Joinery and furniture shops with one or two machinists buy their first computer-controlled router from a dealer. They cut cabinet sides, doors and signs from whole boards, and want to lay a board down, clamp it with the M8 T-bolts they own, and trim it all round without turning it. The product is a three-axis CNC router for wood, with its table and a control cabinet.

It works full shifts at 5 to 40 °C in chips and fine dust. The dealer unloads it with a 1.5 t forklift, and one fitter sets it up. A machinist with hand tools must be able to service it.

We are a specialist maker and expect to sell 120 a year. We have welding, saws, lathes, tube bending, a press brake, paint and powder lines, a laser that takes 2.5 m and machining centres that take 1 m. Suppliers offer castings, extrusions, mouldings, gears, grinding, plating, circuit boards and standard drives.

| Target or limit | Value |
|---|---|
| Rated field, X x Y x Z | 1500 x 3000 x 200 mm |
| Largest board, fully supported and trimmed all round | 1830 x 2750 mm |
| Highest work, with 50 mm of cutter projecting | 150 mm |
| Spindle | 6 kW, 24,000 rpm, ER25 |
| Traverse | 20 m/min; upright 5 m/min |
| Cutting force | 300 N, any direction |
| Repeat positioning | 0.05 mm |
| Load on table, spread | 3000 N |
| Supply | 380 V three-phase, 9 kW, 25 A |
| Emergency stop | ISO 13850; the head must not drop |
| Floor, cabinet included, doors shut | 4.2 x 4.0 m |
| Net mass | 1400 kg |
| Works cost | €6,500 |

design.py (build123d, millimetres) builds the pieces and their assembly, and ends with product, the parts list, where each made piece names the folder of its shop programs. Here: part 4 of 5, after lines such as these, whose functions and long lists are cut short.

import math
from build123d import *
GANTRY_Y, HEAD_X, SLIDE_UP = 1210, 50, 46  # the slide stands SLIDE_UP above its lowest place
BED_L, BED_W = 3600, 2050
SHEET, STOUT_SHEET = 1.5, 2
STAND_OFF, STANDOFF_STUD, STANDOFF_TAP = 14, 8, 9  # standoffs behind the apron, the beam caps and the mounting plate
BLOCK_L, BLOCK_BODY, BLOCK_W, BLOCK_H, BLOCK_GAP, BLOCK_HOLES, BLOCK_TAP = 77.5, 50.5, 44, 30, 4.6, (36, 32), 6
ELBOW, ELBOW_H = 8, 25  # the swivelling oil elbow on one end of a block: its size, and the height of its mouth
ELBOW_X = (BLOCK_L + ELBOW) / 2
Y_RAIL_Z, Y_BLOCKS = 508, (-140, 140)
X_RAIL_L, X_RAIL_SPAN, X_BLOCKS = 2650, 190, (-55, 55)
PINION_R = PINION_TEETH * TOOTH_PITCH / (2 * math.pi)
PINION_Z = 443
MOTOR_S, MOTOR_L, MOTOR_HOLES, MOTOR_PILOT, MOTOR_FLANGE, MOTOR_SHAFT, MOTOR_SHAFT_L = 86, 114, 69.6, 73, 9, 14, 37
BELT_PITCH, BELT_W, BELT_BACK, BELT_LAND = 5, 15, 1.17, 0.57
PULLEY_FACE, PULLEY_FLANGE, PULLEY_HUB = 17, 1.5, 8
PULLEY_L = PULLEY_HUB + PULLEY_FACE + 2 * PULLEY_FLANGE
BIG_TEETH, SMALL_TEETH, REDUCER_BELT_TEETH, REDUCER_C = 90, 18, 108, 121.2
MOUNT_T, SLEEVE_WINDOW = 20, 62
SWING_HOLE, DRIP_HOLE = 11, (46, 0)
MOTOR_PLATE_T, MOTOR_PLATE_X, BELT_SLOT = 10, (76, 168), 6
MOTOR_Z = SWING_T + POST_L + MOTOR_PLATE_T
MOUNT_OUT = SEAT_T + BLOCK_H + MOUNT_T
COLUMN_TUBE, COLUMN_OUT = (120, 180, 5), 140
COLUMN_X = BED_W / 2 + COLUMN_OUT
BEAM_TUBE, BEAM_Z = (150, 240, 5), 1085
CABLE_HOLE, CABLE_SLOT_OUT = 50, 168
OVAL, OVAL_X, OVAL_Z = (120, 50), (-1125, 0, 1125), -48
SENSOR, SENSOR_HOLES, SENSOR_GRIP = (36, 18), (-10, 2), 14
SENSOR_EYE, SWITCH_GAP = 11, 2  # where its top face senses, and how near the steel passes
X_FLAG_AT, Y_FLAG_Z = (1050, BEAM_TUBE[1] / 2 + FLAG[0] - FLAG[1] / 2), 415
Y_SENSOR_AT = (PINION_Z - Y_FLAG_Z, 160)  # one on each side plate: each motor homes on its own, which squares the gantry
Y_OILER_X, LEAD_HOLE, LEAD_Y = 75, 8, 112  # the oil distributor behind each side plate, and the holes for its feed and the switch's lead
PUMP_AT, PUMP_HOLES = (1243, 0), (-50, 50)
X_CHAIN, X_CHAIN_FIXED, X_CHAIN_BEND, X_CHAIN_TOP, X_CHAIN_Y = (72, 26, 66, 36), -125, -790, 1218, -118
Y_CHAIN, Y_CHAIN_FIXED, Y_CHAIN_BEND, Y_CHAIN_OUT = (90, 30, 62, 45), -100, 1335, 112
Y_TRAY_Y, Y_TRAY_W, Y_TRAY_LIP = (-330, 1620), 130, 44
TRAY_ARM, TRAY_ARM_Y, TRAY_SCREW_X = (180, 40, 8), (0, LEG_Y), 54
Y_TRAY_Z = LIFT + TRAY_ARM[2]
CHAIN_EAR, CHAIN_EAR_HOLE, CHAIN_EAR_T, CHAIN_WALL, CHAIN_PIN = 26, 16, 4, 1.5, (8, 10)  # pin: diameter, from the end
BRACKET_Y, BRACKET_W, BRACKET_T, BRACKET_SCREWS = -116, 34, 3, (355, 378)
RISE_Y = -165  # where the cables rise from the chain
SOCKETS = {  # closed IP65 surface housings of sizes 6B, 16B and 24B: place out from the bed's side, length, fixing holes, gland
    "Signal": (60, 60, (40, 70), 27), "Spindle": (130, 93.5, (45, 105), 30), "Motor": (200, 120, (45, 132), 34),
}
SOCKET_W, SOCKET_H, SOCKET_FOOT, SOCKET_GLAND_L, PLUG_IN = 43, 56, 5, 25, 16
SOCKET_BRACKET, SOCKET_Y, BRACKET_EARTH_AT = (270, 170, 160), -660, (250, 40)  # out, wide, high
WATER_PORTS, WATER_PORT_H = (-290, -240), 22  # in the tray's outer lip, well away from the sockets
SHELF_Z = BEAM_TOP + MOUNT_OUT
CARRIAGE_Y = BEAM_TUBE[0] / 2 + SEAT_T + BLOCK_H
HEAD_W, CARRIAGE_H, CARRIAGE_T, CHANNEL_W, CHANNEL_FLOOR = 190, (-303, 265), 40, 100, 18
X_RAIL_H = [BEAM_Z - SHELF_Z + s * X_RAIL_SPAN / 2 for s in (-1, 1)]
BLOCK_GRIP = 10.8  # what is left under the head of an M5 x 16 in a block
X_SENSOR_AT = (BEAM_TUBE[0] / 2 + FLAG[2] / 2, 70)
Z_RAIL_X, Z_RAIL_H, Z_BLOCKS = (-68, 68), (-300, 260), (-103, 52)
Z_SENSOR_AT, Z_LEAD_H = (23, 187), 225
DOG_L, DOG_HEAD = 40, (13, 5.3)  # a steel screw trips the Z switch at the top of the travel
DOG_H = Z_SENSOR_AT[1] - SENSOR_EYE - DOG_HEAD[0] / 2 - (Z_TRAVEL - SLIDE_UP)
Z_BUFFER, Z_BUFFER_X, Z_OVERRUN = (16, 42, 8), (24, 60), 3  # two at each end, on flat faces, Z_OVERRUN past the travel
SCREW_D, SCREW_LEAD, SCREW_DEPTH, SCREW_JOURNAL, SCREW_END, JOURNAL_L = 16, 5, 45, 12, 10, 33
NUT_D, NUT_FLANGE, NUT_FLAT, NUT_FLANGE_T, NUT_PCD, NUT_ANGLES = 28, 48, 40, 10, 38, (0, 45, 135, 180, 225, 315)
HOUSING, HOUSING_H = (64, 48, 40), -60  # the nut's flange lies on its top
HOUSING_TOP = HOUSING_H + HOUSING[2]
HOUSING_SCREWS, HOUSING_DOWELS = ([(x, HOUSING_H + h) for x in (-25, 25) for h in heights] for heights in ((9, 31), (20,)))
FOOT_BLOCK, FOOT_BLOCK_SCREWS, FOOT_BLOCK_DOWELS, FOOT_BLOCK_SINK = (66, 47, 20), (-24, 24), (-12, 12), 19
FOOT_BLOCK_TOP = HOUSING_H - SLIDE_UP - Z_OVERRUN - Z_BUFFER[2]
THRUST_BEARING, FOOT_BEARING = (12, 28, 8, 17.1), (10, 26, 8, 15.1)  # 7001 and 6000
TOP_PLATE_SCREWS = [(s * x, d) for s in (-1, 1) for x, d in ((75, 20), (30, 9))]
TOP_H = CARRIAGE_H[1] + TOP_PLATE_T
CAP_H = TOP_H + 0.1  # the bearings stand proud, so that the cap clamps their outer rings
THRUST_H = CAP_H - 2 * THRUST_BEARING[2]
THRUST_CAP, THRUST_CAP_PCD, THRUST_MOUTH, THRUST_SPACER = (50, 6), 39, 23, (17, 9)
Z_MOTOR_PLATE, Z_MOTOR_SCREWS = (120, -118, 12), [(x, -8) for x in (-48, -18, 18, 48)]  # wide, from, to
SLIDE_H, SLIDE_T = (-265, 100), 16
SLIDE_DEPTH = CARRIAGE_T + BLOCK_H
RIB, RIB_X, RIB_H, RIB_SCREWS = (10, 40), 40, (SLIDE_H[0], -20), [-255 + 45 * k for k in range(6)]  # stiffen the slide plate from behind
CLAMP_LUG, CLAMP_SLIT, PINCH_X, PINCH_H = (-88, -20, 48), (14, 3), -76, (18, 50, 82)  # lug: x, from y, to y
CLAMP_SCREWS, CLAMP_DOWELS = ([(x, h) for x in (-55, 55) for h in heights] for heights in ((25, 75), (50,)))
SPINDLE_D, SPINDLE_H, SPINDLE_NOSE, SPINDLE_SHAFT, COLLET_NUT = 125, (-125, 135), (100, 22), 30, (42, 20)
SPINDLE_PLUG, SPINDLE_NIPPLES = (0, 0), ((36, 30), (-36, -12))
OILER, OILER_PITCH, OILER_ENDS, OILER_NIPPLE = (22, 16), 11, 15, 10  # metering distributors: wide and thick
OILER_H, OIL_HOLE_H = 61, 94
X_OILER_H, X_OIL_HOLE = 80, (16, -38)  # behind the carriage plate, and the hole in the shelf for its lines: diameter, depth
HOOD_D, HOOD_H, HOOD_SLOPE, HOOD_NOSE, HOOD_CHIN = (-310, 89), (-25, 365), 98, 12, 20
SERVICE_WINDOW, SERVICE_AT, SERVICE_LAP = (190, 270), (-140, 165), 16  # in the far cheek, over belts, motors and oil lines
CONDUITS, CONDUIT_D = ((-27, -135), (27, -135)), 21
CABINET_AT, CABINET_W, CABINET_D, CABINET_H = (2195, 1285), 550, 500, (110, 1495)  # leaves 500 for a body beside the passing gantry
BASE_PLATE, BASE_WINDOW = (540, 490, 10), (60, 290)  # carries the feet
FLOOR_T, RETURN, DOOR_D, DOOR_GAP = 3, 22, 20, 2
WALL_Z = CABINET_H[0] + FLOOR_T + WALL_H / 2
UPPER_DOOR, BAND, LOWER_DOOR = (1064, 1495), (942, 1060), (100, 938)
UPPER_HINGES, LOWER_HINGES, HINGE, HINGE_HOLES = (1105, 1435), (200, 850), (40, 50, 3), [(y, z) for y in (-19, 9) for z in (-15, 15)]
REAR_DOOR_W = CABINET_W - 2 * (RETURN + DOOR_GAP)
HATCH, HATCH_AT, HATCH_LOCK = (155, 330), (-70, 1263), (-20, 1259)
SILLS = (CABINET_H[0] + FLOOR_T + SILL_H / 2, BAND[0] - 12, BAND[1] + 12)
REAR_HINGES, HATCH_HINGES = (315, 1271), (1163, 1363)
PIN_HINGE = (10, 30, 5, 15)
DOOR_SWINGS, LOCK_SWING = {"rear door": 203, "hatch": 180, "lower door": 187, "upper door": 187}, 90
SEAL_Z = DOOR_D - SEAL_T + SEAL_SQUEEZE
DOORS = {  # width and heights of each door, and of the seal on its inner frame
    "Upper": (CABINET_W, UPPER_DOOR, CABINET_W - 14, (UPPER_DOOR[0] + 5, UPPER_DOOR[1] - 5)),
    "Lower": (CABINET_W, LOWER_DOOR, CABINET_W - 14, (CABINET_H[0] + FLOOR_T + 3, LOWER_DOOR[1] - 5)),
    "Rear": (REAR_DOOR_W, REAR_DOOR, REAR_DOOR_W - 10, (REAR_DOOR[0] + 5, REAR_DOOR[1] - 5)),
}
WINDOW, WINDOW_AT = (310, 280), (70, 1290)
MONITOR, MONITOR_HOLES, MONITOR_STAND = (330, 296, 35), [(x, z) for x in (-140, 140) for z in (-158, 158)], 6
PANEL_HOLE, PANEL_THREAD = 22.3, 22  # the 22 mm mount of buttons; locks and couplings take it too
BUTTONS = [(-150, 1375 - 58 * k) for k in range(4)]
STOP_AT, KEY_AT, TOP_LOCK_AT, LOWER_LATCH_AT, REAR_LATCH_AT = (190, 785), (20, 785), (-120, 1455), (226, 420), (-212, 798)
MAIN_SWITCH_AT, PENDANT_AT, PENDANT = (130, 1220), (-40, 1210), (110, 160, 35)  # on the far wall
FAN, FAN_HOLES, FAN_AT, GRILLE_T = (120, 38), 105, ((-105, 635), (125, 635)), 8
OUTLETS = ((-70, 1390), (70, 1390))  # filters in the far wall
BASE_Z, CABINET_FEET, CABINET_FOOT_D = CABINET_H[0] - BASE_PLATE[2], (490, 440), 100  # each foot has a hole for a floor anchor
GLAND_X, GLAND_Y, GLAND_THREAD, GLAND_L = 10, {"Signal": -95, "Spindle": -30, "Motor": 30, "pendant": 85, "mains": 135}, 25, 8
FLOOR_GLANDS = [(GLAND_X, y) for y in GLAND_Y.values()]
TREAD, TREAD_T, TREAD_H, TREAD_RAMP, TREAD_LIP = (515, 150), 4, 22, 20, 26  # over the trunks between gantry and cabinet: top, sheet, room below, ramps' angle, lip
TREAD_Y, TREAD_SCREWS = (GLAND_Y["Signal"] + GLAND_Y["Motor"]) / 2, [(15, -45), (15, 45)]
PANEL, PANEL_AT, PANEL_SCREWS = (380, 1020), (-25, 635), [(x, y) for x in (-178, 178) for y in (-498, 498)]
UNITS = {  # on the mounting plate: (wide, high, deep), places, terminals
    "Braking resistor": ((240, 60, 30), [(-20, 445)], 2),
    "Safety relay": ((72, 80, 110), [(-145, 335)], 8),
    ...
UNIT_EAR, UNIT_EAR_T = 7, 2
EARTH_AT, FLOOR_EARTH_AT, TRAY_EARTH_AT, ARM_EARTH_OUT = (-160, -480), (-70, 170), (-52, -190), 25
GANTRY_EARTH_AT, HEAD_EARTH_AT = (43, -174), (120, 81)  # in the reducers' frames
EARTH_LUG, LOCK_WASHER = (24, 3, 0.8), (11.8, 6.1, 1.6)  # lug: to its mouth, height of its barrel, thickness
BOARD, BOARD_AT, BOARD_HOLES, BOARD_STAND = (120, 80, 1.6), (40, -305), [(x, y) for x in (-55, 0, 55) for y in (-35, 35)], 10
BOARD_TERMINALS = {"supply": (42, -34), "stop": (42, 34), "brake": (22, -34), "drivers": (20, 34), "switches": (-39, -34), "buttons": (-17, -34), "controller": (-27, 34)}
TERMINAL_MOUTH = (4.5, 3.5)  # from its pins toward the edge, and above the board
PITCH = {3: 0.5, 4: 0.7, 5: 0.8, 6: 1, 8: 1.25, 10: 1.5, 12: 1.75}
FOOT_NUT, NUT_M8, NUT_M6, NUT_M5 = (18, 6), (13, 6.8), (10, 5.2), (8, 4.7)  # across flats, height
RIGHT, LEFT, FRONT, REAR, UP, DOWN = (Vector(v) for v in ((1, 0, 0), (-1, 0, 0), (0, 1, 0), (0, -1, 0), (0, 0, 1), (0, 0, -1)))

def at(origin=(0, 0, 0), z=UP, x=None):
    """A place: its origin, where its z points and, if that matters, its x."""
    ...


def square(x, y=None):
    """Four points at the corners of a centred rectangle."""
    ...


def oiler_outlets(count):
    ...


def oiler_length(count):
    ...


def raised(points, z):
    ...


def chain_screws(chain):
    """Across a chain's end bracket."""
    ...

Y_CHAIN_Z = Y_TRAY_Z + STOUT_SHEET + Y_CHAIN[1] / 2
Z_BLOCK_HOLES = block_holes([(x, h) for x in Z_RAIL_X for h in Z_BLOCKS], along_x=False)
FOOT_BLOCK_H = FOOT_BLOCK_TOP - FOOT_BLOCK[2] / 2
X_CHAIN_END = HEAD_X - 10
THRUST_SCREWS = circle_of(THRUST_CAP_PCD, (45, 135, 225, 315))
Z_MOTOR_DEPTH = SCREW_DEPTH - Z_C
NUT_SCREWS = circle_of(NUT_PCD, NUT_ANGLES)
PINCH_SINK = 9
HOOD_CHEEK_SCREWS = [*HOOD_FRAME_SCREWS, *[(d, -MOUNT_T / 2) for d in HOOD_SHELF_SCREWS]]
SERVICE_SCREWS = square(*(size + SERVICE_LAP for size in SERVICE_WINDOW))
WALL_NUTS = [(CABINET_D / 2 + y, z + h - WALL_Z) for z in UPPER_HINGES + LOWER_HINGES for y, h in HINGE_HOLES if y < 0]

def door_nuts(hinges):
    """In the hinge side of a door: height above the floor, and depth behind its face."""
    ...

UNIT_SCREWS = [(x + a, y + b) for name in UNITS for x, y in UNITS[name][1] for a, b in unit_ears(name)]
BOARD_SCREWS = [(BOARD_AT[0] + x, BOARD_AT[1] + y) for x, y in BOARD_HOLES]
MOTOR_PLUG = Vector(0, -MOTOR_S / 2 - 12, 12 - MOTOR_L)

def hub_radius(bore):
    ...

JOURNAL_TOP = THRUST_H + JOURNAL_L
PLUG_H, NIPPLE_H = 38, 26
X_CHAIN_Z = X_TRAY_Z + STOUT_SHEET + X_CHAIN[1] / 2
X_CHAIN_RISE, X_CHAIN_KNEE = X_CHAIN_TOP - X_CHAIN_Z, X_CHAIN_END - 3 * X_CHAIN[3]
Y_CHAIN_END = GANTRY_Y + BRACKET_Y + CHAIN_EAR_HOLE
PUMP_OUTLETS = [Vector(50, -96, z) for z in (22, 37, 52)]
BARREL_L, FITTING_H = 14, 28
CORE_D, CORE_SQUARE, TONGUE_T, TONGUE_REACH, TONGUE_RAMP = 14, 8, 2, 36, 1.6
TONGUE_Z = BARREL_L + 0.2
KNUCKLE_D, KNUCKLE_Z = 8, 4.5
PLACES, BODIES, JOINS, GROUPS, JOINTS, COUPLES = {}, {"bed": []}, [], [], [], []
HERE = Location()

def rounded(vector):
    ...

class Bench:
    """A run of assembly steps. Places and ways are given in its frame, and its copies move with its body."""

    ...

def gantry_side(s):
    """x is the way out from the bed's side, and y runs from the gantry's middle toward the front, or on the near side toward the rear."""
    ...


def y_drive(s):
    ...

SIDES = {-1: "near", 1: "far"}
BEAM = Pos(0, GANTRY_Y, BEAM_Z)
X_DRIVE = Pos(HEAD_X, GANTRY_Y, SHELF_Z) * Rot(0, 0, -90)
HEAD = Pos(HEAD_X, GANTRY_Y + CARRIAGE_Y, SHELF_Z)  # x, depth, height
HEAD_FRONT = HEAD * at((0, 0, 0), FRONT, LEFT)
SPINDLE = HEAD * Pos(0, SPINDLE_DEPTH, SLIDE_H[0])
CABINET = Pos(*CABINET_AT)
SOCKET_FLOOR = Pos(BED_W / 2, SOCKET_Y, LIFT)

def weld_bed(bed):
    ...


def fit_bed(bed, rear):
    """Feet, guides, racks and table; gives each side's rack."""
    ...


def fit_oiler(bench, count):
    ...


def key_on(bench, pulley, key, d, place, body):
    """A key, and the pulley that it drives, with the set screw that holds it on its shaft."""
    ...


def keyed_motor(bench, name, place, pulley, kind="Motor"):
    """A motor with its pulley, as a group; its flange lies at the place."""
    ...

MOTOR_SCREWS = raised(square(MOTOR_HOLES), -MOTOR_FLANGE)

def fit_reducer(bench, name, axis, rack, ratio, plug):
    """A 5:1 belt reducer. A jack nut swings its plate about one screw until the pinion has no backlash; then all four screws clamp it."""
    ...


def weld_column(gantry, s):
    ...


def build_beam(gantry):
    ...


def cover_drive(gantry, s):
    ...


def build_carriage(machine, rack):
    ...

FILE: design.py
def build_z_drive(machine):
    """The ball screw hangs in a pair of angular contact bearings, and the motor turns it by a 1:1 belt."""
    head = machine.on(HEAD, "carriage")
    axis = head.on(Pos(0, SCREW_DEPTH))
    axis.hinge("Z screw", 0, 0, 0)
    unit = axis.aside("ball screw")
    screw, nut = unit.copy("Ball screw", body="Z screw"), unit.copy("Ball nut", at((0, 0, HOUSING_TOP), DOWN, RIGHT), "slide")
    unit.step([screw, nut])
    unit.put("Nut housing", Pos(0, 0, HOUSING_H), DOWN, 115, "slide")
    unit.on(body="slide").screws(5, 20, raised(NUT_SCREWS, HOUSING_TOP + NUT_FLANGE_T))
    foot = unit.bearing("Foot bearing", Pos(0, 0, FOOT_BLOCK_TOP - FOOT_BEARING[2]), "Z screw", DOWN, 15)
    seat = unit.put("Foot block", Pos(0, 0, FOOT_BLOCK_TOP), DOWN, 20)
    for s in SIDES:
        unit.put("Z buffer", Pos(s * Z_BUFFER_X[0], -1.5, FOOT_BLOCK_TOP), RIGHT * s, 20, glue=[seat])
    axis.mount(unit, FRONT, 70)
    head.screws(6, 40, [(x, CHANNEL_FLOOR + FOOT_BLOCK[1] - FOOT_BLOCK_SINK, FOOT_BLOCK_H) for x in FOOT_BLOCK_SCREWS], FRONT)
    top = axis.put("Top plate", Pos(0, 0, CARRIAGE_H[1]), travel=70)
    head.screws(6, 25, raised(TOP_PLATE_SCREWS, TOP_H - 7))
    for s in SIDES:
        head.put("Z buffer", at((s * Z_BUFFER_X[1], SLIDE_DEPTH + SLIDE_T / 2, CARRIAGE_H[1]), DOWN, FRONT), DOWN, 20, glue=[top])
    JOINS.append([foot[0], screw, "press"])
    for k in (0, 1):
        axis.bearing("Thrust bearing", Pos(0, 0, THRUST_H + k * THRUST_BEARING[2]), "Z screw", travel=65)
    axis.put("Thrust cap", Pos(0, 0, CAP_H), travel=50)
    axis.buttons(4, 12, raised(THRUST_SCREWS, CAP_H + THRUST_CAP[1]))
    axis.put("Thrust spacer", Pos(0, 0, CAP_H), travel=50, body="Z screw")
    axis.put("Screw nut", Pos(0, 0, CAP_H + THRUST_SPACER[1]), body="Z screw")
    driven = key_on(axis, "Screw pulley", "Key 3x16", SCREW_END, at((0, 0, JOURNAL_TOP + PULLEY_L), DOWN, RIGHT), "Z screw")
    motor, case, rotor, wheel = keyed_motor(head, "Z", Pos(0, Z_MOTOR_DEPTH, TOP_H), "Pulley 24", "Brake motor")
    motor.put("Z motor plate", travel=45)
    motor.screws(6, 20, MOTOR_SCREWS, DOWN)
    head.mount(motor, travel=175)
    head.washered(6, 25, raised(Z_MOTOR_SCREWS, TOP_H + MOTOR_PLATE_T))
    belt = axis.copy("Z belt", Pos(0, 0, JOURNAL_TOP + PULLEY_FLANGE + PULLEY_FACE / 2) * Rot(0, 0, -90))
    axis.step([belt], in_place="wound")  # slipped on slack
    COUPLES.append({"follows": "Z screw", "drive": "Z", "ratio": -360 / SCREW_LEAD, "between": [screw, nut], "unit": True})
    COUPLES.append({"follows": "Z rotor", "drive": "Z screw", "between": [wheel, driven], "belt": belt})
    return [case, rotor]


def build_slide(machine):
    slide = machine.on(body="slide")
    unit = slide.aside("slide")
    plate_frame = HEAD_FRONT * Pos(0, 0, SLIDE_DEPTH)
    plate_copy = unit.put("Slide plate", plate_frame)
    unit.on(plate_frame).dowels(8, 24, [(x, SLIDE_H[0] + h, SLIDE_T - 12) for x, h in CLAMP_DOWELS], plate_copy)
    unit.on(plate_frame).dowels(6, 20, raised(HOUSING_DOWELS, 12), plate_copy, DOWN)
    clamp = unit.put("Spindle clamp", SPINDLE, FRONT)
    unit.on(plate_frame).screws(8, 25, [(x, SLIDE_H[0] + h, 8) for x, h in CLAMP_SCREWS], DOWN)
    for s in SIDES:
        rib = unit.on(plate_frame * at((s * RIB_X, 0, 0), DOWN, FRONT))
        rib.put("Slide rib")
        rib.washered(5, 50, [(h, 0, RIB[1]) for h in RIB_SCREWS])
    dog = unit.aside("switch dog", HEAD_FRONT * Pos(Z_SENSOR_AT[0], DOG_H))
    dog.put("Switch dog", at((0, 0, CHANNEL_FLOOR + SENSOR[1] + SWITCH_GAP + DOG_HEAD[1]), DOWN))
    dog.put("Nut M8", Pos(0, 0, SLIDE_DEPTH - NUT_M8[1]), travel=25)
    unit.mount(dog, REAR, 20)
    slide.mount(unit, FRONT, 60)
    front = slide.on(plate_frame)
    front.screws(5, 16, raised(Z_BLOCK_HOLES, BLOCK_GRIP))
    front.screws(5, 20, raised(HOUSING_SCREWS, BLOCK_GRIP))
    fit_oiler(front.on(Pos(0, OILER_H, SLIDE_T)), 5)
    spindle = slide.on(SPINDLE)
    spindle.hinge("spindle", 0, 0, 0)
    housing, shaft = spindle.copy("Spindle housing"), spindle.copy("Spindle shaft", body="spindle")
    spindle.step([housing, shaft], UP, 310)
    JOINS.append([housing, clamp, "clamp"])
    spindle.screws(8, 40, [(PINCH_X, CLAMP_LUG[2] - PINCH_SINK, h) for h in PINCH_H], FRONT)
    spindle.put("Collet", way=DOWN, travel=30, body="spindle")
    spindle.put("Collet nut", way=DOWN, travel=25, body="spindle")
    return [housing, shaft]


def through_panel(bench, piece, behind, point, t=SHEET, path=None):
    """A device in a panel that lies on its face at z = 0, and what screws onto it from behind."""
    bench.put(piece, at((*point, 0), DOWN, RIGHT), travel=20)
    bench.put(behind, Pos(*point, t), travel=16, path=path)


def cover_head(machine):
    head = machine.on(HEAD, "carriage")
    cover = head.aside("head cover")
    top = cover.on(at((0, 0, HOOD_H[1]), DOWN, RIGHT))
    hood = top.put("Head hood")
    near, far = (at((s * (HEAD_W + SHEET) / 2 - SHEET / 2, 0, 0), RIGHT, FRONT) for s in SIDES)
    cover.put("Head cheek", near, LEFT, weld=[hood])
    cheek = cover.put("Service cheek", far, RIGHT, weld=[hood])
    window = cover.on(far * Pos(*SERVICE_AT))
    window.clinched(4, raised(SERVICE_SCREWS, 0), cheek, DOWN)
    window.put("Service lid", Pos(0, 0, SHEET))
    window.buttons(4, 6, raised(SERVICE_SCREWS, 2 * SHEET))
    for x, d in CONDUITS:
        through_panel(top, "Conduit fitting", "Panel nut", (x, -d))
    head.mount(cover, travel=400)
    for s in SIDES:
        head.buttons(4, 10, [(s * (HEAD_W / 2 + SHEET), d, h) for d, h in HOOD_CHEEK_SCREWS], RIGHT * s)


def earth_stud(bench):
    """Through a sheet that lies on z = 0, bare round the stud; the lug points to +x."""
    bench.screws(6, 12, [(0, 0, 0)], DOWN)
    bench.put("Earth lug", Pos(0, 0, STOUT_SHEET))
    bench.put("Lock washer", Pos(0, 0, STOUT_SHEET + EARTH_LUG[2]))
    bench.put("Nut M6", Pos(0, 0, STOUT_SHEET + EARTH_LUG[2] + LOCK_WASHER[2]))


TRAY_EARTH = at((BED_W / 2 + Y_CHAIN_OUT + TRAY_EARTH_AT[0], TRAY_EARTH_AT[1], Y_TRAY_Z), UP, REAR)
BED_EARTH = at((BED_W / 2 + ARM_EARTH_OUT, TRAY_ARM_Y[0], Y_TRAY_Z), UP, REAR)
BRACKET_EARTH = SOCKET_FLOOR * at((*BRACKET_EARTH_AT, BRACKET_T), UP, FRONT)


def lay_y_tray(bed):
    x = BED_W / 2 + Y_CHAIN_OUT
    tray = bed.aside("Y tray")
    tray.put("Y tray", Pos(x, 0, Y_TRAY_Z))
    earth_stud(tray.on(TRAY_EARTH))
    for y in WATER_PORTS:
        through_panel(tray.on(at((x + Y_TRAY_W / 2, 0, Y_TRAY_Z), LEFT, REAR)), "Water coupling", "Panel nut", (-y, WATER_PORT_H), STOUT_SHEET)
    bed.on(BED_EARTH).earthed(0, length=10)
    bed.mount(tray)
    bed.buttons(5, 8, [(x + s * TRAY_SCREW_X, y, Y_TRAY_Z + STOUT_SHEET) for s in SIDES for y in TRAY_ARM_Y])
    bed.on(BRACKET_EARTH).earthed(0, 180, length=10)
    for kind, (out, _, holes, _) in SOCKETS.items():
        floor = bed.on(SOCKET_FLOOR * Pos(out, 0, BRACKET_T))
        socket = floor.put(f"{kind} socket")
        floor.buttons(5, 8, raised(square(*holes), SOCKET_FOOT))
        floor.put(f"{kind} plug", Pos(0, 0, SOCKET_H), travel=20, press=[socket])  # its contacts grip, and a lever latches it


def lay_chain(fixed, moving, axis, place):
    """A drag chain whose end brackets lie at the origins of two benches."""
    ends = [bench.copy(f"{axis} chain end") for bench in (fixed, moving)]
    fixed.step([ends[0], fixed.copy(f"{axis} chain", fixed.frame.inverse() * place), ends[1]], in_place="threaded")  # laid in link by link


def ear_screws(size, z=CHAIN_EAR_T):
    return [(CHAIN_EAR_HOLE, y, z - size[1] / 2) for y in chain_screws(size)]


def lay_chains(machine):
    gantry, x, y = machine.on(body="gantry"), BED_W / 2 + Y_CHAIN_OUT, GANTRY_Y + X_CHAIN_Y
    ends = machine.on(at((x, Y_CHAIN_FIXED, Y_CHAIN_Z), UP, REAR)), gantry.on(at((x, Y_CHAIN_END, Y_CHAIN_Z + 2 * Y_CHAIN[2]), UP, REAR))
    lay_chain(*ends, "Y", at((x, 0, Y_CHAIN_Z), UP, REAR))
    ends[0].bolted(12, ear_screws(Y_CHAIN), CHAIN_EAR_T + STOUT_SHEET)
    ends[1].bolted(12, ear_screws(Y_CHAIN, -BRACKET_T), CHAIN_EAR_T + BRACKET_T, DOWN)
    fixed, moving = gantry.on(Pos(X_CHAIN_FIXED, y, X_CHAIN_Z)), machine.on(at((X_CHAIN_END, y, X_CHAIN_TOP), DOWN, RIGHT), "carriage")
    moving.many("Spacer M5", ear_screws(X_CHAIN, -STAND_OFF))
    lay_chain(fixed, moving, "X", Pos(0, y, X_CHAIN_Z))
    fixed.bolted(12, ear_screws(X_CHAIN), CHAIN_EAR_T + STOUT_SHEET)
    moving.buttons(5, 25, ear_screws(X_CHAIN))


NEAR_WALL = at((-CABINET_W / 2, 0, 0), RIGHT, FRONT)
FAR_WALL = at((CABINET_W / 2, 0, 0), LEFT, REAR)
DOOR_FACE = at((0, CABINET_D / 2 + DOOR_D, 0), REAR, RIGHT)
FLOOR_EARTH = Pos(*FLOOR_EARTH_AT, CABINET_H[0] + FLOOR_T)
MOUNTING = FAR_WALL * Pos(-PANEL_AT[0], PANEL_AT[1], STAND_OFF)


def fit_lock(door, piece, point):
    """A quarter-turn lock in a door that lies on its face at z = 0."""
    turning, place = f"{door.body} lock", at((*point, 0), DOWN, RIGHT)
    housing, core = door.copy(piece, place), door.copy(f"{piece} core", place, turning)
    door.step([housing, core], DOWN, 20)
    door.put("Panel nut", Pos(*point, SHEET), travel=18)
    door.hinge(turning, *point, 0, range=[0, LOCK_SWING], holds_by=[core, housing])


def fit_tongue(bench, door, piece, point, toward=RIGHT, path=None):
    """The lock's tongue points that way, and draws the door onto its jamb."""
    cam = bench.on(Pos(*point), f"{door} lock")
    cam.put(piece, at(x=toward), travel=20, path=path)
    cam.washered(5, 8, [(0, 0, TONGUE_Z + TONGUE_T)], path=path)


def weld_door(door, name):
    """A door's pan with its inner frame; gives both."""
    middle = sum(DOORS[name][1]) / 2
    pan = door.put(f"{name} door", Pos(0, middle))
    return pan, door.put(f"{name} door frame", Pos(0, middle, SEAL_Z - SHEET), weld=[pan])


def stick_seal(door, name, inner):
    door.put(f"{name} seal", Pos(0, sum(DOORS[name][3]) / 2, SEAL_Z), glue=[inner])


def swing(wall, door, x, z, **after):
    """The door's hinge, upright at that place of the wall's frame; it opens once its lock is turned."""
    wall.hinge(door, x, 0, z, way=FRONT, range=[0, DOOR_SWINGS[door]], holds_by="hand", after={f"{door} lock": LOCK_SWING, **after})


def build_cabinet(machine):
    cabinet = machine.aside("cabinet", CABINET)
    near, far, front = cabinet.on(NEAR_WALL), cabinet.on(FAR_WALL), cabinet.on(DOOR_FACE)
    rear = cabinet.on(at((0, -CABINET_D / 2, 0), FRONT, LEFT))
    base = cabinet.put("Base plate", Pos(0, 0, BASE_Z))
    floor = cabinet.put("Cabinet floor", Pos(0, 0, CABINET_H[0]), weld=[base])
    walls = [bench.put(piece, Pos(0, WALL_Z), DOWN, weld=[floor]) for bench, piece in ((near, "Near wall"), (far, "Far wall"))]
    near.put("Hatch frame", Pos(*HATCH_AT, SHEET), weld=[walls[0]])
    jamb = rear.put("Rear frame", Pos(0, WALL_Z, DOOR_D), weld=[floor, *walls])
    cabinet.put("Cabinet roof", at((0, 0, CABINET_H[1]), DOWN, RIGHT), UP, weld=[*walls, jamb])
    sills = [front.put("Sill", Pos(0, z, DOOR_D), DOWN) for z in SILLS]
    JOINS.append([sills[0], floor, "weld"])
    front.put("Front band", Pos(0, sum(BAND) / 2), DOWN, weld=walls + sills[1:])
    pin_z = -PIN_HINGE[0] / 2
    rear_lock = (-REAR_LATCH_AT[0], REAR_LATCH_AT[1])
    hung = (  # on lift-off hinges: wall, its copy, the door, its hinges, its lock
        (rear, walls[1], "Rear door", -(REAR_DOOR_W + DOOR_GAP) / 2, REAR_HINGES, ("Door latch", rear_lock)),
        (near, walls[0], "Hatch", HATCH_AT[0] - (HATCH[0] - DOOR_GAP) / 2, HATCH_HINGES, ("Cam lock", HATCH_LOCK)),
    )
    for wall, sheet, _, x, heights, _ in hung:
        for z in heights:
            wall.put("Hinge pin", Pos(x, z, pin_z), DOWN, weld=[sheet])
    near.on(Pos(0, WALL_Z)).clinched(3, raised(WALL_NUTS, SHEET), walls[0])
    for x, y in square(*CABINET_FEET):
        foot = cabinet.aside(f"foot {len(GROUPS)}", at((x, y, 0), UP, (x, y, 0)))
        foot.put("Cabinet foot")
        foot.put("Foot nut", Pos(0, 0, BASE_Z - FOOT_NUT[1]), travel=20)
        cabinet.mount(foot, DOWN, 15)
    cabinet.on(FLOOR_EARTH).earthed(0, 180, length=16, path=[UP * 60, FRONT * 150])
    for point in FLOOR_GLANDS:
        through_panel(cabinet.on(Pos(0, 0, CABINET_H[0])), "Cable gland", "Gland nut", point, FLOOR_T)
    through_panel(far, "Main switch", "Main switch body", (-MAIN_SWITCH_AT[0], MAIN_SWITCH_AT[1]), path=[UP * 60, LEFT * 200])
    for y, z in FAN_AT:
        near.put("Fan", Pos(y, z, SHEET))
        near.put("Fan grille", Pos(y, z, -GRILLE_T), DOWN)
        near.buttons(4, 20, [(y + a, z + b, -GRILLE_T) for a, b in square(FAN_HOLES)], DOWN)
    for y, z in OUTLETS:
        outlet = far.on(Pos(-y, z))
        outlet.clinched(4, raised(square(FAN_HOLES), SHEET), walls[1])
        outlet.put("Fan grille", Pos(0, 0, -GRILLE_T), DOWN)
        outlet.buttons(4, 12, raised(square(FAN_HOLES), -GRILLE_T), DOWN)
    for x, y in PANEL_SCREWS:
        cabinet.on(MOUNTING).put("Standoff M5", Pos(x, y, -STAND_OFF), DOWN, 20, press=[walls[1]])

    panel = cabinet.aside("mounting plate", MOUNTING)
    sheet = panel.put("Mounting plate")
    panel.clinched(4, raised(UNIT_SCREWS, 0), sheet, DOWN)
    panel.clinched(3, raised(BOARD_SCREWS, 0), sheet, DOWN)
    for piece, (_, places, _) in UNITS.items():
        for x, y in places:
            panel.put(piece, Pos(x, y, STOUT_SHEET))
    panel.screws(4, 6, raised(UNIT_SCREWS, STOUT_SHEET + UNIT_EAR_T))
    earth_stud(panel.on(Pos(*EARTH_AT)))
    panel.many("Spacer M3", raised(BOARD_SCREWS, STOUT_SHEET))
    panel.put("Interface board", Pos(*BOARD_AT, STOUT_SHEET + BOARD_STAND))
    panel.buttons(3, 16, raised(BOARD_SCREWS, STOUT_SHEET + BOARD_STAND + BOARD[2]))
    cabinet.mount(panel, path=[LEFT * 60, UP * 15, REAR * 520])
    cabinet.on(MOUNTING).buttons(5, 8, raised(PANEL_SCREWS, STOUT_SHEET), path=[UP * 220, FRONT * 30, LEFT * 520])

    for wall, _, piece, x, heights, lock in hung:
        door = wall.aside(piece.lower(), body=piece.lower())
        sheet, inner = weld_door(door, "Rear") if wall is rear else (door.put(piece, Pos(*HATCH_AT)), None)
        for z in heights:
            door.put("Hinge socket", Pos(x, z, pin_z), DOWN, weld=[sheet])
        if inner:
            stick_seal(door, "Rear", inner)
        swing(wall, door.body, x, pin_z)
        fit_lock(door, *lock)
        wall.mount(door, path=[FRONT * (PIN_HINGE[3] + 2), DOWN * 40], turn={"at": wall.point(x, 0, pin_z), "axis": wall.way(FRONT), "angle": 90})
    fit_tongue(rear, "rear door", "Door tongue", rear_lock, path=[UP * 60, LEFT * 120, UP * 500])
    fit_tongue(near, "hatch", "Hatch tongue", HATCH_LOCK, path=[UP * 150, REAR * 480, RIGHT * 320])

    lower, upper = (front.aside(name, body=name) for name in ("lower door", "upper door"))
    pan, inner = weld_door(lower, "Lower")
    lower.clinched(3, [(SHEET - CABINET_W / 2, *point) for point in door_nuts(LOWER_HINGES)], pan, RIGHT)
    through_panel(lower, "Stop button", "Contact block", STOP_AT)
    through_panel(lower, "Key switch", "Contact block", KEY_AT)
    stick_seal(lower, "Lower", inner)
    pan, inner = weld_door(upper, "Upper")
    upper.clinched(3, [(SHEET - CABINET_W / 2, *point) for point in door_nuts(UPPER_HINGES)], pan, RIGHT)
    window = upper.on(Pos(*WINDOW_AT))
    for x, z in MONITOR_HOLES:
        window.put("Standoff M4", Pos(x, z), DOWN, 15, press=[pan])
    window.put("Monitor seal", Pos(0, 0, SHEET), glue=[pan])
    window.put("Monitor", Pos(0, 0, MONITOR_STAND))
    window.screws(4, 8, raised(MONITOR_HOLES, MONITOR_STAND + UNIT_EAR_T))
    for point in BUTTONS:
        through_panel(upper, "Push button", "Contact block", point)
    stick_seal(upper, "Upper", inner)
    for door, *lock in ((upper, "Cam lock", TOP_LOCK_AT), (lower, "Door latch", LOWER_LATCH_AT)):
        swing(front, door.body, -CABINET_W / 2 - KNUCKLE_Z, DOOR_D)
        fit_lock(door, *lock)
    fit_tongue(lower, lower.body, "Door tongue", LOWER_LATCH_AT)
    front.mount(upper, DOWN, 80)
    fit_tongue(front, upper.body, "Door tongue", TOP_LOCK_AT, FRONT, [UP * 110, REAR * 680, DOWN * 160])
    front.mount(lower, path=[LEFT * 12, DOWN * 80])
    for door, heights in ((lower, LOWER_HINGES), (upper, UPPER_HINGES)):
        for z in heights:
            hinge = cabinet.on(at((-CABINET_W / 2, CABINET_D / 2, z), LEFT, FRONT))
            hinge.step([hinge.copy("Wall leaf"), hinge.copy("Door leaf", body=door.body)])
            for leaf, side in ((hinge, -1), (hinge.on(body=door.body), 1)):
                leaf.buttons(3, 6, [(x, y, HINGE[2]) for x, y in HINGE_HOLES if x * side > 0])
    far.put("Hand pendant", at((-PENDANT_AT[0], PENDANT_AT[1], 0), DOWN, LEFT), magnet=[walls[1]])
    machine.mount(cabinet, RIGHT)
    tread = machine.on(CABINET * Pos(-BASE_PLATE[0] / 2, TREAD_Y, TREAD_H))
    tread.put("Cable tread", path=[LEFT * 40, UP * 60])
    tread.buttons(5, 12, raised(TREAD_SCREWS, BASE_Z - TREAD_H - TREAD_T), DOWN)


def build_machine():
    """Every step in turn; gives the steps, and the motor of each axis."""
    machine = Bench()
    gantry = machine.on(body="gantry")
    racks = fit_bed(machine, weld_bed(machine))
    lay_y_tray(machine)
    motors = {}
    for s in SIDES:
        weld_column(gantry, s)
        motors[SIDES[s]] = fit_reducer(gantry.on(y_drive(s)), SIDES[s], "Y", racks[s], s, -s)
    motors["X"] = build_carriage(machine, build_beam(gantry))
    motors["Z"] = build_z_drive(machine)
    motors["spindle"] = build_slide(machine)
    lay_chains(machine)
    cover_head(machine)
    for s in SIDES:
        cover_drive(gantry, s)
    build_cabinet(machine)
    return GROUPS + machine.steps, motors


def copies(name, piece):
    return [place * piece for place in PLACES[name]]


# ================================================================ cables and hoses
BLACK, GREY_CABLE, EARTH_WIRE, OIL_LINE = "black rubber", "grey plastic", "#a8c020 plastic", "white plastic"
LINES = {  # diameter, finish, lane across the chains, place in the bundle
    "near motor": (7, BLACK, -33, (0, 12)), "far motor": (7, BLACK, 36, None), "far switch": (4, GREY_CABLE, -39, None), "near switch": (4, GREY_CABLE, 41.5, (8, 13)),
    "X motor": (7, BLACK, -15, (-8, -8)), "Z motor": (7, BLACK, 15, (8, -8)), "spindle": (11, "orange plastic", 0, (0, 0)),
    "X switch": (4, GREY_CABLE, -8.5, (-3, -14)), "Z switch": (4, GREY_CABLE, 8.5, (3, -14)),
    "water in": (8, "#30a8e0 plastic", -24, (-11, 5)), "water out": (8, "#e8604c plastic", 24, (11, 5)),
    "oil": (4, OIL_LINE, -30.5, (0, -20)), "earth": (4, EARTH_WIRE, 30, (0, GANTRY_EARTH_AT[1] - RISE_Y)),
}
GLAND_SEATS = {  # the socket that a cable leaves, and its hole in that gland's seal
    "near motor": ("Motor", -6, 6), "X motor": ("Motor", -6, -6), "Z motor": ("Motor", 6, -6), "far motor": ("Motor", 6, 6), "earth": ("Motor", 0, 0),
    "far switch": ("Signal", -4, 4), "X switch": ("Signal", -4, -4), "Z switch": ("Signal", 4, -4), "near switch": ("Signal", 4, 4), "spindle": ("Spindle", 0, 0),
}
TRUNKS = {"Motor": (17, "Terminal block", 1335, -950), "Spindle": (12, "Inverter", 1365, -980), "Signal": (10, "Signal strip", 1390, -1005)}  # diameter, end, x and y on the floor
CROSSING = {"Signal": 76, "Spindle": 56, "Motor": 36}  # the heights at which they cross on their way to the tray
RISE_DEPTH, BUNDLE_OUT, BUNDLE_Z, WIRING_LEVEL, TRAY_LEVEL = -296, 172, 430, 215, 41.5
OVAL_H = BEAM_Z + OVAL_Z
ARCH = ((-135, 480, 85), (60, 490, 130), (250, 260, 250), (225, 70, 200))  # depth, height and radius of the conduits' bends


def via(body, frame, *points):
    """Corners of a cable's way; a fourth number is the radius of the bend there."""
    return [(body, (frame * Pos(*p[:3])).position, *p[3:]) for p in points]


def cable(d, finish, corners):
    """Straight runs, joined by bends of three diameters' radius at least."""
    ways = [(b[1] - a[1]).normalized() for a, b in zip(corners, corners[1:])]
    through = [(*corners[0], ways[0])]
    for (body, point, *radius), before, after in zip(corners[1:], ways, ways[1:]):
        back = max([3.05 * d, *radius]) * math.tan(math.radians(before.get_angle(after)) / 2)
        for spot in ((body, point - before * back, before), (body, point + after * back, after)):
            if (spot[1] - through[-1][1]).length > 1:
                through.append(spot)
    through.append((*corners[-1][:2], ways[-1]))
    return {"d": d, "finish": finish, "through": [[body, rounded(point), rounded(way)] for body, point, way in through]}


def from_lug(body, place, run, second=False):
    """Straight out of an earth lug; the second lug on a screw lies higher and points the other way."""
    return via(body, place * Rot(0, 0, 180 * second), *[(EARTH_LUG[0] + x, 0, EARTH_LUG[1] + EARTH_LUG[2] * second) for x in (0, run)])


def from_socket(name, run=30):
    kind, x, z = GLAND_SEATS[name]
    out, length = SOCKETS[kind][:2]
    return via("bed", SOCKET_FLOOR, *[(out + x, length / 2 + SOCKET_GLAND_L + y, BRACKET_T + SOCKET_H / 2 + z) for y in (0, run)])


def into_tray(name):
    """From a socket, the bed's earth screw or a water coupling; the hoses pass over the cables."""
    lane = Pos(BED_W / 2 + Y_CHAIN_OUT + LINES[name][2], 0)
    if "water" in name:
        y, z = WATER_PORTS[name == "water out"], Y_TRAY_Z + WATER_PORT_H
        return via("bed", lane, (Y_TRAY_W / 2 - BARREL_L - LINES[name][2], y, z), (0, y, z), (0, Y_CHAIN_FIXED - 100, z))
    kind, _, z = GLAND_SEATS[name]
    start = from_lug("bed", BRACKET_EARTH, 90) if name == "earth" else from_socket(name)
    return start + via("bed", lane, (0, Y_TRAY_Y[0] - 100, CROSSING[kind] + z), (0, Y_TRAY_Y[0] - 20, TRAY_LEVEL), (0, Y_CHAIN_FIXED - 115, TRAY_LEVEL))


def to_gantry(name):
    """Through the Y chain, and up into the far drive cover."""
    lane, r = LINES[name][2], Y_CHAIN[2]
    tray = via("bed", Pos(BED_W / 2 + Y_CHAIN_OUT + lane, 0), (0, Y_CHAIN_FIXED - 60, Y_CHAIN_Z), (0, Y_CHAIN_BEND + r, Y_CHAIN_Z, r), (0, Y_CHAIN_BEND + r, Y_CHAIN_Z + 2 * r, r))
    return into_tray(name) + tray + via("gantry", gantry_side(1), (Y_CHAIN_OUT + lane, RISE_Y, Y_CHAIN_Z + 2 * r), (Y_CHAIN_OUT + lane, RISE_Y, 250))


def up_column(name):
    """Past the reducer, up the far column and into the beam."""
    p, q = LINES[name][3]
    return via("gantry", gantry_side(1), (BUNDLE_OUT + p, RISE_Y + q, 350), (BUNDLE_OUT + p, RISE_Y + q, BUNDLE_Z - q), (BUNDLE_OUT + p, q, BUNDLE_Z - q),
               (BUNDLE_OUT + p, q, 700), (COLUMN_OUT + p, q, 880), (COLUMN_OUT + p, q, OVAL_H + p))


def to_beam(name):
    return to_gantry(name) + up_column(name)


def along_beam(name):
    """Out of the beam's middle window and through the X chain."""
    lane, (p, q), r = LINES[name][2], LINES[name][3], X_CHAIN[2]
    y, z, bend = GANTRY_Y + X_CHAIN_Y + lane, OVAL_H + p, X_CHAIN_BEND - r
    return (via("gantry", HERE, (95, GANTRY_Y + q, z), (-20 + lane, y, z - 8), (X_CHAIN_FIXED + 45, y, X_CHAIN_Z), (bend, y, X_CHAIN_Z, r), (bend, y, X_CHAIN_Z + 2 * r - 7.5, r))
            + via("carriage", HERE, (X_CHAIN_KNEE, y, X_CHAIN_TOP), (HEAD_X + 44 + lane, y, X_CHAIN_TOP)))


def into_hood(name, height):
    x = 62 + LINES[name][2]
    return along_beam(name) + via("carriage", HEAD, (x, RISE_DEPTH, X_CHAIN_TOP - SHELF_Z), (x, RISE_DEPTH, height))


def arch(x, across=0, out=0):
    """The conduits' way from the top of the hood to the spindle."""
    corners = [(x * (1 - k / 6) + across, depth + out * (1 if k else -1), height + out, radius) for k, (depth, height, radius) in enumerate(ARCH)]
    return via("carriage", HEAD, *corners[:2]) + via("slide", HEAD, *corners[2:])


def through_conduit(conduit, across=0, out=0):
    x, depth = CONDUITS[conduit]
    return via("carriage", HEAD, (x + across, depth - out, 290)) + arch(x, across, out)


def to_spindle(name, *conduit):
    return into_hood(name, 255) + through_conduit(*conduit)


def to_y_motor(s):
    z, y = PINION_Z - REDUCER_C, -s * (MOTOR_S / 2 + 7)
    return via("gantry", gantry_side(s), (205, y, z), (MOUNT_OUT + MOTOR_Z - MOTOR_PLUG.Z - 7, y, z))

def machine_lines():
    far, near, top = gantry_side(1), gantry_side(-1), SPINDLE_H[1]
    plug_y, plug_h = -MOTOR_PLUG.Y, -MOTOR_PLUG.Z
    x_motor, z_plug = -CARRIAGE_Y - REDUCER_C, Z_MOTOR_DEPTH - plug_y
    sensor_out, sensor_x = MOUNT_OUT - MOUNT_T - SENSOR[1] / 2, -Z_SENSOR_AT[0]
    y_sensor = (sensor_out, Y_SENSOR_AT[1] - SENSOR[0] / 2, Y_FLAG_Z)
    plug = via("slide", SPINDLE, (*SPINDLE_PLUG, top + 100, 100), (*SPINDLE_PLUG, top + PLUG_H))

    def down_near_column(name):
        p, q = LINES[name][3]
        return to_beam(name) + via("gantry", near, (COLUMN_OUT + p, -q, OVAL_H + p), (COLUMN_OUT + p, -q, 880))

    ways = {
        "far motor": to_gantry("far motor") + via("gantry", far, (205, RISE_Y, PINION_Z - REDUCER_C)) + to_y_motor(1),
        "near motor": down_near_column("near motor") + via("gantry", near, (BUNDLE_OUT, 50, 700), (BUNDLE_OUT, 50, 460), (205, 50, 400)) + to_y_motor(-1),
        "far switch": to_gantry("far switch")[:-1] + via("gantry", far, (sensor_out, RISE_Y, Y_CHAIN_Z + 2 * Y_CHAIN[2]), (sensor_out, RISE_Y, 330), (sensor_out, 126, 330),
                                                          (sensor_out, 126, Y_FLAG_Z), y_sensor),
        "near switch": down_near_column("near switch") + via("gantry", near, *[(CABLE_SLOT_OUT, y, z) for y, z in ((60, 700), (60, 525), (LEAD_Y, 470), (LEAD_Y, Y_FLAG_Z))],
                                                             (sensor_out, LEAD_Y, Y_FLAG_Z), y_sensor),
        "X motor": into_hood("X motor", 130) + via("carriage", HEAD, (80, x_motor, 165), (80, x_motor, MOTOR_Z + plug_h), (plug_y, x_motor, MOTOR_Z + plug_h)),
        "Z motor": into_hood("Z motor", 245) + via("carriage", HEAD, (0, -165, 245), (0, -165, TOP_H - plug_h), (0, z_plug, TOP_H - plug_h)),
        "X switch": to_beam("X switch") + along_beam("X switch") + via("carriage", X_DRIVE, (110, X_SENSOR_AT[1], -MOUNT_T - SENSOR[1] / 2), (X_SENSOR_AT[0] + SENSOR[1] / 2, X_SENSOR_AT[1], -MOUNT_T - SENSOR[1] / 2)),
        "Z switch": into_hood("Z switch", 238) + via("carriage", HEAD, (-60, -180, 238), (-60, -16, Z_LEAD_H), (sensor_x, -16, Z_LEAD_H), (sensor_x, 27, Z_LEAD_H), (sensor_x, 27, Z_SENSOR_AT[1] + SENSOR[0] / 2)),
        "spindle": to_spindle("spindle", 0) + plug,
    }
    for name, across, (x, y) in zip(("water in", "water out"), (4, -4), SPINDLE_NIPPLES):
        ways[name] = to_spindle(name, 1, across, 1.5) + via("slide", SPINDLE, (x, y, top + 80, 50), (x, y, top + NIPPLE_H))
    for name in ("X motor", "Z motor", "Z switch", "spindle", "water in", "water out"):
        ways[name] = to_beam(name) + ways[name]
    lines = [cable(*LINES[name][:2], way) for name, way in ways.items()]
    for (x, depth), end in zip(CONDUITS, (plug, via("slide", HEAD, (12, 200, 20)))):
        lines.append(cable(CONDUIT_D, BLACK, via("carriage", HEAD, (x, depth, HOOD_H[1] + FITTING_H)) + arch(x) + end))
    return lines


def oil_lines():
    """The pump feeds four metering distributors, and these the twelve rail blocks, the three pinions and the ball nut."""
    pump, behind = BEAM * at((PUMP_AT[0], -BEAM_TUBE[0] / 2, PUMP_AT[1]), REAR, RIGHT), LINES["oil"][3][1]
    nipple, mouth = OILER[0] / 2 + OILER_NIPPLE, BLOCK_H - ELBOW_H

    def into_beam(k, x, y, z):
        outlet = pump * Pos(PUMP_OUTLETS[k])
        return via("gantry", outlet, (0, 0, 0), (0, -20, 0), (-80, -20, 0)) + via("gantry", HERE, (x, outlet.position.Y, z), (x, GANTRY_Y + y, z))

    out, z, elbow_y = MOUNT_OUT - MOUNT_T - OILER[1] / 2, PINION_Z - Y_OILER_X, Y_BLOCKS[1] - ELBOW_X
    feeds = {
        1: into_beam(0, COLUMN_X, behind, OVAL_H),
        -1: into_beam(1, OVAL_X[2] + 5, -behind, OVAL_H + 19) + via("gantry", gantry_side(-1), (COLUMN_OUT, behind, OVAL_H + 19)),
    }
    ways = []
    for s, feed in feeds.items():
        side = gantry_side(s)
        ways.append(feed + via("gantry", side, (COLUMN_OUT, behind, 880), (BUNDLE_OUT, behind, 700), (BUNDLE_OUT, behind, 528), (110, behind, 528), (110, 100, 528), (110, 100, z),
                               (80, LEAD_Y, z), (out, LEAD_Y, z), (out, oiler_length(3) / 2, z)))
        for k, y in enumerate(oiler_outlets(3), -1):
            end = [(out + 4, k * elbow_y, 440), (out + 4, k * elbow_y, Y_RAIL_Z - ELBOW / 2)] if k else [(26, 0, 414), (26, 0, PINION_Z - PINION_R - 3)]
            ways.append(via("gantry", side, (out, y, z + nipple), (out, y, z + nipple + 12), *end))

    depth, end, hole, drip = -OILER[1] / 2, oiler_length(5) / 2, X_OIL_HOLE[1], -CARRIAGE_Y - DRIP_HOLE[0]
    elbow_x, front = X_BLOCKS[1] - ELBOW_X, SLIDE_DEPTH + SLIDE_T + OILER[1]
    ways.append(into_beam(2, OVAL_X[2] - 30, behind, OVAL_H) + into_hood("oil", 45)
                + via("carriage", HEAD, (62 + LINES["oil"][2], -240, 45), (82, -240, 45), (82, depth, X_OILER_H), (end, depth, X_OILER_H)))
    ways.append(via("carriage", HEAD, (-end, depth, X_OILER_H), (-80, depth, X_OILER_H), (-80, -165, 262))
                + through_conduit(1, 0, -5.5)[:-1] + via("slide", HEAD, (14, 230, 130, 40), (14, 160, OILER_H, 40), (14, front, OILER_H)))
    for k, x in enumerate(oiler_outlets(5), -2):
        s, start = math.copysign(1, k), [(x, depth, X_OILER_H - nipple), (x, depth, 46)]
        x_ways = (
            [(45, -CARRIAGE_Y, 40), (0, drip, 40), (0, drip, -38), (0, -CARRIAGE_Y - PINION_R - 4, -38)],
            [(3 * s, hole + 3, 12), (3 * s, hole + 3, -28), (3 * s, -mouth, -50), (3 * s, -mouth, -240), (s * elbow_x, -mouth, -256), (s * elbow_x, -mouth, X_RAIL_H[0] + ELBOW / 2)],
            [(3 * s, hole - 3, 12), (3 * s, hole - 3, -30), (s * elbow_x, -mouth, -58), (s * elbow_x, -mouth, X_RAIL_H[1] + ELBOW / 2)],
        )
        ways.append(via("carriage", HEAD, *start, *x_ways[abs(k)]))
        level, rail, h = SLIDE_DEPTH - mouth, s * Z_RAIL_X[1], OIL_HOLE_H + 0.5
        start = [(x, front - OILER[1] / 2, OILER_H + nipple), (x, front - OILER[1] / 2, h)]
        z_ways = (
            [(x, 60, h), (x, 60, HOUSING_TOP + NUT_FLANGE_T)],
            [(x, 54, h), (38 * s, 54, 50), (40 * s, 58, 2), (rail, level, -25), (rail, level, Z_BLOCKS[0] + ELBOW_X + ELBOW / 2)],
            [(x, 60, h), (38 * s, 62, 60), (38 * s, level, Z_BLOCKS[1] - ELBOW_X), (rail - s * ELBOW / 2, level, Z_BLOCKS[1] - ELBOW_X)],
        )
        ways.append(via("slide", HEAD, *start, *z_ways[abs(k)]))
    return [cable(4, OIL_LINE, way) for way in ways]


def earth_wires():
    """From the motor socket to the bed, and on to tray, gantry and carriage. The spindle's earth core also earths its clamp, whose bore is bare."""
    stud, gland = y_drive(1) * Pos(*GANTRY_EARTH_AT), from_socket("earth", 16)
    rise = BUNDLE_Z - LINES["earth"][3][1] - (PINION_Z - GANTRY_EARTH_AT[0] + EARTH_LUG[0])
    out, y, z = BRACKET_EARTH_AT[0], BRACKET_EARTH_AT[1] - EARTH_LUG[0] - 16, BRACKET_T + SOCKET_H / 2 + 4
    over_lip = [(BED_W / 2 + x, TRAY_EARTH_AT[1] - EARTH_LUG[0] - 16, 92) for x in (Y_CHAIN_OUT + TRAY_EARTH_AT[0], ARM_EARTH_OUT)]
    ways = [
        from_lug("bed", BRACKET_EARTH, 16, True) + via("bed", SOCKET_FLOOR, (out, y, z), (out, gland[1][1].Y - SOCKET_Y, z)) + gland[::-1],
        from_lug("bed", TRAY_EARTH * Pos(0, 0, STOUT_SHEET), 16) + via("bed", HERE, *over_lip) + from_lug("bed", BED_EARTH, 60)[::-1],
        to_gantry("earth") + from_lug("gantry", stud, 40)[::-1],
        from_lug("gantry", stud, rise, True) + up_column("earth")[1:] + into_hood("earth", EARTH_LUG[1]) + from_lug("carriage", X_DRIVE * Pos(*HEAD_EARTH_AT), 14)[::-1],
    ]
    return [cable(4, EARTH_WIRE, way) for way in ways]


def cabinet_lines():
    panel, used = CABINET * MOUNTING, {}

    def terminal(unit, d):
        """The next free terminals of a unit, which is a name or (name, copy), or a terminal of the board; and the corner above."""
        name, copy = unit if isinstance(unit, tuple) else (unit, 0)
        if name in BOARD_TERMINALS:
            out = FRONT * math.copysign(1, BOARD_TERMINALS[name][1])
            mouth = Vector(BOARD_AT) + BOARD_TERMINALS[name] + out * TERMINAL_MOUTH[0] + UP * (STOUT_SHEET + BOARD_STAND + BOARD[2] + TERMINAL_MOUTH[1])
            x, y, z = mouth + out * 24
            return via("bed", panel, tuple(mouth), (x, y, z), (x, y, WIRING_LEVEL))
        (_, h, deep), places, poles = UNITS[name]
        k, wide = used.get((name, copy), 0), math.ceil(d / 9)
        used[name, copy] = k + wide
        x, y, z = places[copy][0] + 9 * (k + (wide - poles) / 2), places[copy][1] + 7 - h / 2, STOUT_SHEET + deep - 6
        return via("bed", panel, (x, y, z), (x, y, WIRING_LEVEL + 2 * max(d - 8, 0)))

    def on_door(x, z, deep=46, lane=0):
        """Along the door to its hinge side, and from there in a hanging loop."""
        door, y, side = "upper door" if z > UPPER_DOOR[0] else "lower door", CABINET_D / 2 + DOOR_D - SHEET - deep, 6 * lane - 225
        return via(door, CABINET, (x, y, z), (x, 200, z), (side, 200, z)) + via("bed", CABINET, (side, 200, z - 330), (side + 50, 150, z - 330))

    def on_wall(wall, x, z, deep, reach=60):
        return via("bed", CABINET * wall, (x, z, SHEET + deep), (x, z, SHEET + deep + reach))

    def from_floor(name, d, unit):
        """Up through a gland, and over to a terminal."""
        end = terminal(unit, d)[0]
        _, y, z = end[1] - CABINET.position
        rise = [(GLAND_X, GLAND_Y[name], z - 130), (GLAND_X, y, z - 60), (GLAND_X, y, z)] if z > 300 else [(GLAND_X, GLAND_Y[name], z), (GLAND_X + 70, y, z)]
        return via("bed", CABINET, (GLAND_X, GLAND_Y[name], d / 2), *rise) + [end]

    motors, inverter = ("Contactor", 0), ("Contactor", 1)
    switch = [on_wall(FAR_WALL, dx - MAIN_SWITCH_AT[0], MAIN_SWITCH_AT[1], 46, reach) for dx, reach in ((-7, 60), (8, WIRING_LEVEL + STAND_OFF - 46))]
    links = [
        (12, "Breaker", "Line filter"), (12, "Line filter", "Inverter breaker"), (12, "Inverter breaker", inverter), (12, inverter, "Inverter"), (8, "Inverter", "Braking resistor"),
        (9, "Line filter", "Supply breaker"), (9, "Inverter breaker", ("Supply breaker", 1)), (8, "Supply breaker", motors), (8, motors, "Motor supply"), (9, "Motor supply", "Fuse block"),
        (8, ("Supply breaker", 1), "Control supply"), *[(4, "Control supply", unit) for unit in ("Controller", "supply", "Safety relay")],
        *[(4, "Safety relay", unit) for unit in (motors, inverter, "Inverter", "stop")],
        (4, "Controller", "Inverter"), (6, "controller", "Controller"), (5, "switches", "Signal strip"), (4, "brake", "Terminal block"),
        *[(d, unit, ("Stepper driver", k)) for k in range(4) for d, unit in ((7, "Fuse block"), (4, "Controller"), (7, "Terminal block"), (4, "drivers"))],
    ]
    wires = [(12, switch[1], terminal("Breaker", 12))] + [(d, terminal(a, d), terminal(b, d)) for d, a, b in links]
    wires += [(4, terminal("Safety relay", 4), on_door(*STOP_AT)), (4, on_door(STOP_AT[0], STOP_AT[1] + 10)[:2], on_door(*KEY_AT)[:2])]
    wires += [(4, terminal("Safety relay" if point == BUTTONS[-1] else "buttons", 4), on_door(*point, lane=k)) for k, point in enumerate(BUTTONS)]
    wires += [(4, terminal("Control supply", 4), on_wall(NEAR_WALL, y, z, FAN[1])) for y, z in FAN_AT]
    for k, unit in enumerate(("Controller", "Control supply")):
        wires.append((5, terminal(unit, 5), on_door(WINDOW_AT[0], WINDOW_AT[1] - 60 * k, MONITOR_STAND + MONITOR[2] - SHEET, len(BUTTONS) + k)))
    lines = [cable(d, GREY_CABLE, a + b[::-1]) for d, a, b in wires]

    for kind, (d, unit, x, y) in TRUNKS.items():
        out, length = SOCKETS[kind][:2]
        lead = via("bed", SOCKET_FLOOR, *[(out, -length / 2 - SOCKET_GLAND_L - run, BRACKET_T + 1.5 * SOCKET_H) for run in (0, 40)])
        floor = via("bed", HERE, (BED_W / 2 + out, y, d / 2), (x, y, d / 2), (x, CABINET_AT[1] + GLAND_Y[kind], d / 2))
        lines.append(cable(d, BLACK, lead + floor + from_floor(kind, d, unit)))
    x, y, z = CABINET_W / 2 + PENDANT[2] / 2, PENDANT_AT[0], PENDANT_AT[1] - PENDANT[1] / 2
    hanging = via("bed", CABINET, (x, y, z), (x, y, z - 200), (x + 60, GLAND_Y["pendant"], 300), (x + 60, GLAND_Y["pendant"], 5))
    lines.append(cable(10, BLACK, hanging + from_floor("pendant", 10, "Controller")))
    y = GLAND_Y["mains"]
    lines.append(cable(16, BLACK, via("bed", CABINET, (CABINET_W, y, 8), (GLAND_X, y, 8), (GLAND_X, y, MAIN_SWITCH_AT[1])) + switch[0][::-1]))

    stud = CABINET * FLOOR_EARTH
    earths = [
        from_lug("bed", stud, 21) + via("bed", CABINET, (GLAND_X - 15, FLOOR_EARTH_AT[1], 170), (GLAND_X, y + 10.5, 170), (GLAND_X, y + 10.5, CABINET_H[0] + GLAND_L)),
        from_lug("bed", stud, 28, True) + via("bed", CABINET, (-45, FLOOR_EARTH_AT[1], 200)) + terminal("Terminal block", 4)[::-1],
        from_lug("bed", panel * Pos(*EARTH_AT, STOUT_SHEET), 16) + via("bed", panel, (EARTH_AT[0] + EARTH_LUG[0] + 16, EARTH_AT[1], WIRING_LEVEL)) + terminal("Terminal block", 4)[::-1],
    ]
    return lines + [cable(4, EARTH_WIRE, way) for way in earths]


def lay_cables():
    return machine_lines() + oil_lines() + earth_wires() + cabinet_lines()


# ================================================================ what it is made of
STEEL, SHEET_STEEL, ALUMINIUM = "mild steel S235", "steel DC01", "aluminium 6061-T6"
GREY, WHITE, BLUE = "#d9d9d6 paint", "#f2f0ec paint", "#1668c0 paint"
MADE = {
    (STEEL, GREY): ["Bed side", "Bed front", "Bed rear", "Bed tie", "Lower rail", "Middle leg", "Leg cheek", "Leg back", "Leg slope", "Foot plate", "Tray arm", "Home flag",
                    "Y rail seat", "Y rack seat", "Table side", "Table end", "Table bearer", "Socket bracket"],
    (STEEL, WHITE): ["Side plate", "Foot flange", "Foot rib", "Column", "Head flange", "Foot gusset", "Head gusset", "Beam", "Beam pad", "Beam end", "Stop post", "X rail seat", "X rack seat",
                     "Base plate"],
    (STEEL, "zinc steel"): ["Stop pin", "Motor post", "Chain bracket", "Jack lug", "Slide rib", "Cable tread"],
    (STEEL, "blackened steel"): ["Bearing sleeve", "Thrust cap", "Thrust spacer"],
    ("alloy steel 42CrMo4", "bright steel"): ["Pinion shaft"],
    ("rubber NBR", "black rubber"): ["Z buffer"],
    (SHEET_STEEL, BLUE): ["Long shield", "Near front shield", "Far front shield", "Bay cover", "Apron", "Y tray", "X tray", "Drive cover", "Belt guard", "Cap hood", "Cap cheek"],
    (SHEET_STEEL, WHITE): ["Beam cap", "Head hood", "Head cheek", "Service cheek", "Service lid", "Cabinet floor", "Near wall", "Far wall", "Cabinet roof", "Front band", "Sill",
                           "Rear frame", "Hatch frame", "Rear door", "Hatch", "Lower door", "Upper door", "Rear door frame", "Lower door frame", "Upper door frame"],
    ("galvanised steel DX51D", "zinc steel"): ["Mounting plate"],
    (ALUMINIUM, WHITE): ["Carriage plate", "Slide plate", "Spindle clamp"],
    (ALUMINIUM, "anodised aluminium"): ["Swing plate", "Motor plate", "Shelf", "Top plate", "Z motor plate", "Foot block", "Nut housing"],
    ("aluminium 6063-T6", "aluminium"): ["Plank"],
    ("aluminium 5052-H32", "#4a4a4a paint"): ["Rating plate"],
    ("PVC", "#575253 plastic"): ["Facing", "Edge facing"],
    ("FR4", "green plastic"): ["Interface board"],
}


def thread(d, start, end, male=False, pitch=None):
    return {"male": male, "d": d, "pitch": pitch or PITCH[d], "from": list(start), "to": list(end)}


def tapped(d, points, z0, z1):
    return [thread(d, (x, y, z0), (x, y, z1)) for x, y in points]


def bought(title, material, finish, grams, threads=(), **more):
    return {"bought": title, "material": material, "finish": finish, "grams": grams, **({"threads": list(threads)} if threads else {}), **more}


def rail(length):
    return bought(f"profile rail 20, {length} long", "bearing steel", "ground steel", round(2.21 * length))


def rack(length):
    return bought(f"helical rack module 1.5, right-hand 19.53 deg, 22 x 24, {length} long", "steel C45", "bright steel", round(3.78 * length))


def pulley(teeth, bore, grams):
    hole = thread(5, (0, hub_radius(bore), PULLEY_HUB / 2), (0, bore / 2, PULLEY_HUB / 2))
    return bought(f"timing pulley HTD 5M, {teeth} teeth, 15 wide, bore {bore} with keyway", "aluminium", "aluminium", grams, [hole])


def belt(teeth):
    return bought(f"timing belt HTD 5M, 15 wide, endless, {teeth * BELT_PITCH} long, {teeth} teeth", "rubber", "black rubber", teeth // 4, flexible=True)


def device(title, finish, grams, material="PA6"):
    return bought(title, material, finish, grams, [thread(PANEL_THREAD, (0, 0, 0), (0, 0, -BARREL_L), True, 1.5)])


def backing(title, material, finish, grams, length=BARREL_L):
    return bought(title, material, finish, grams, [thread(PANEL_THREAD, (0, 0, 0), (0, 0, length), pitch=1.5)])


def resin(length, width, t):
    return bought("steel-filled epoxy levelling resin, poured in place", "resin", "dark grey plastic", round(length * width * t * 0.002))
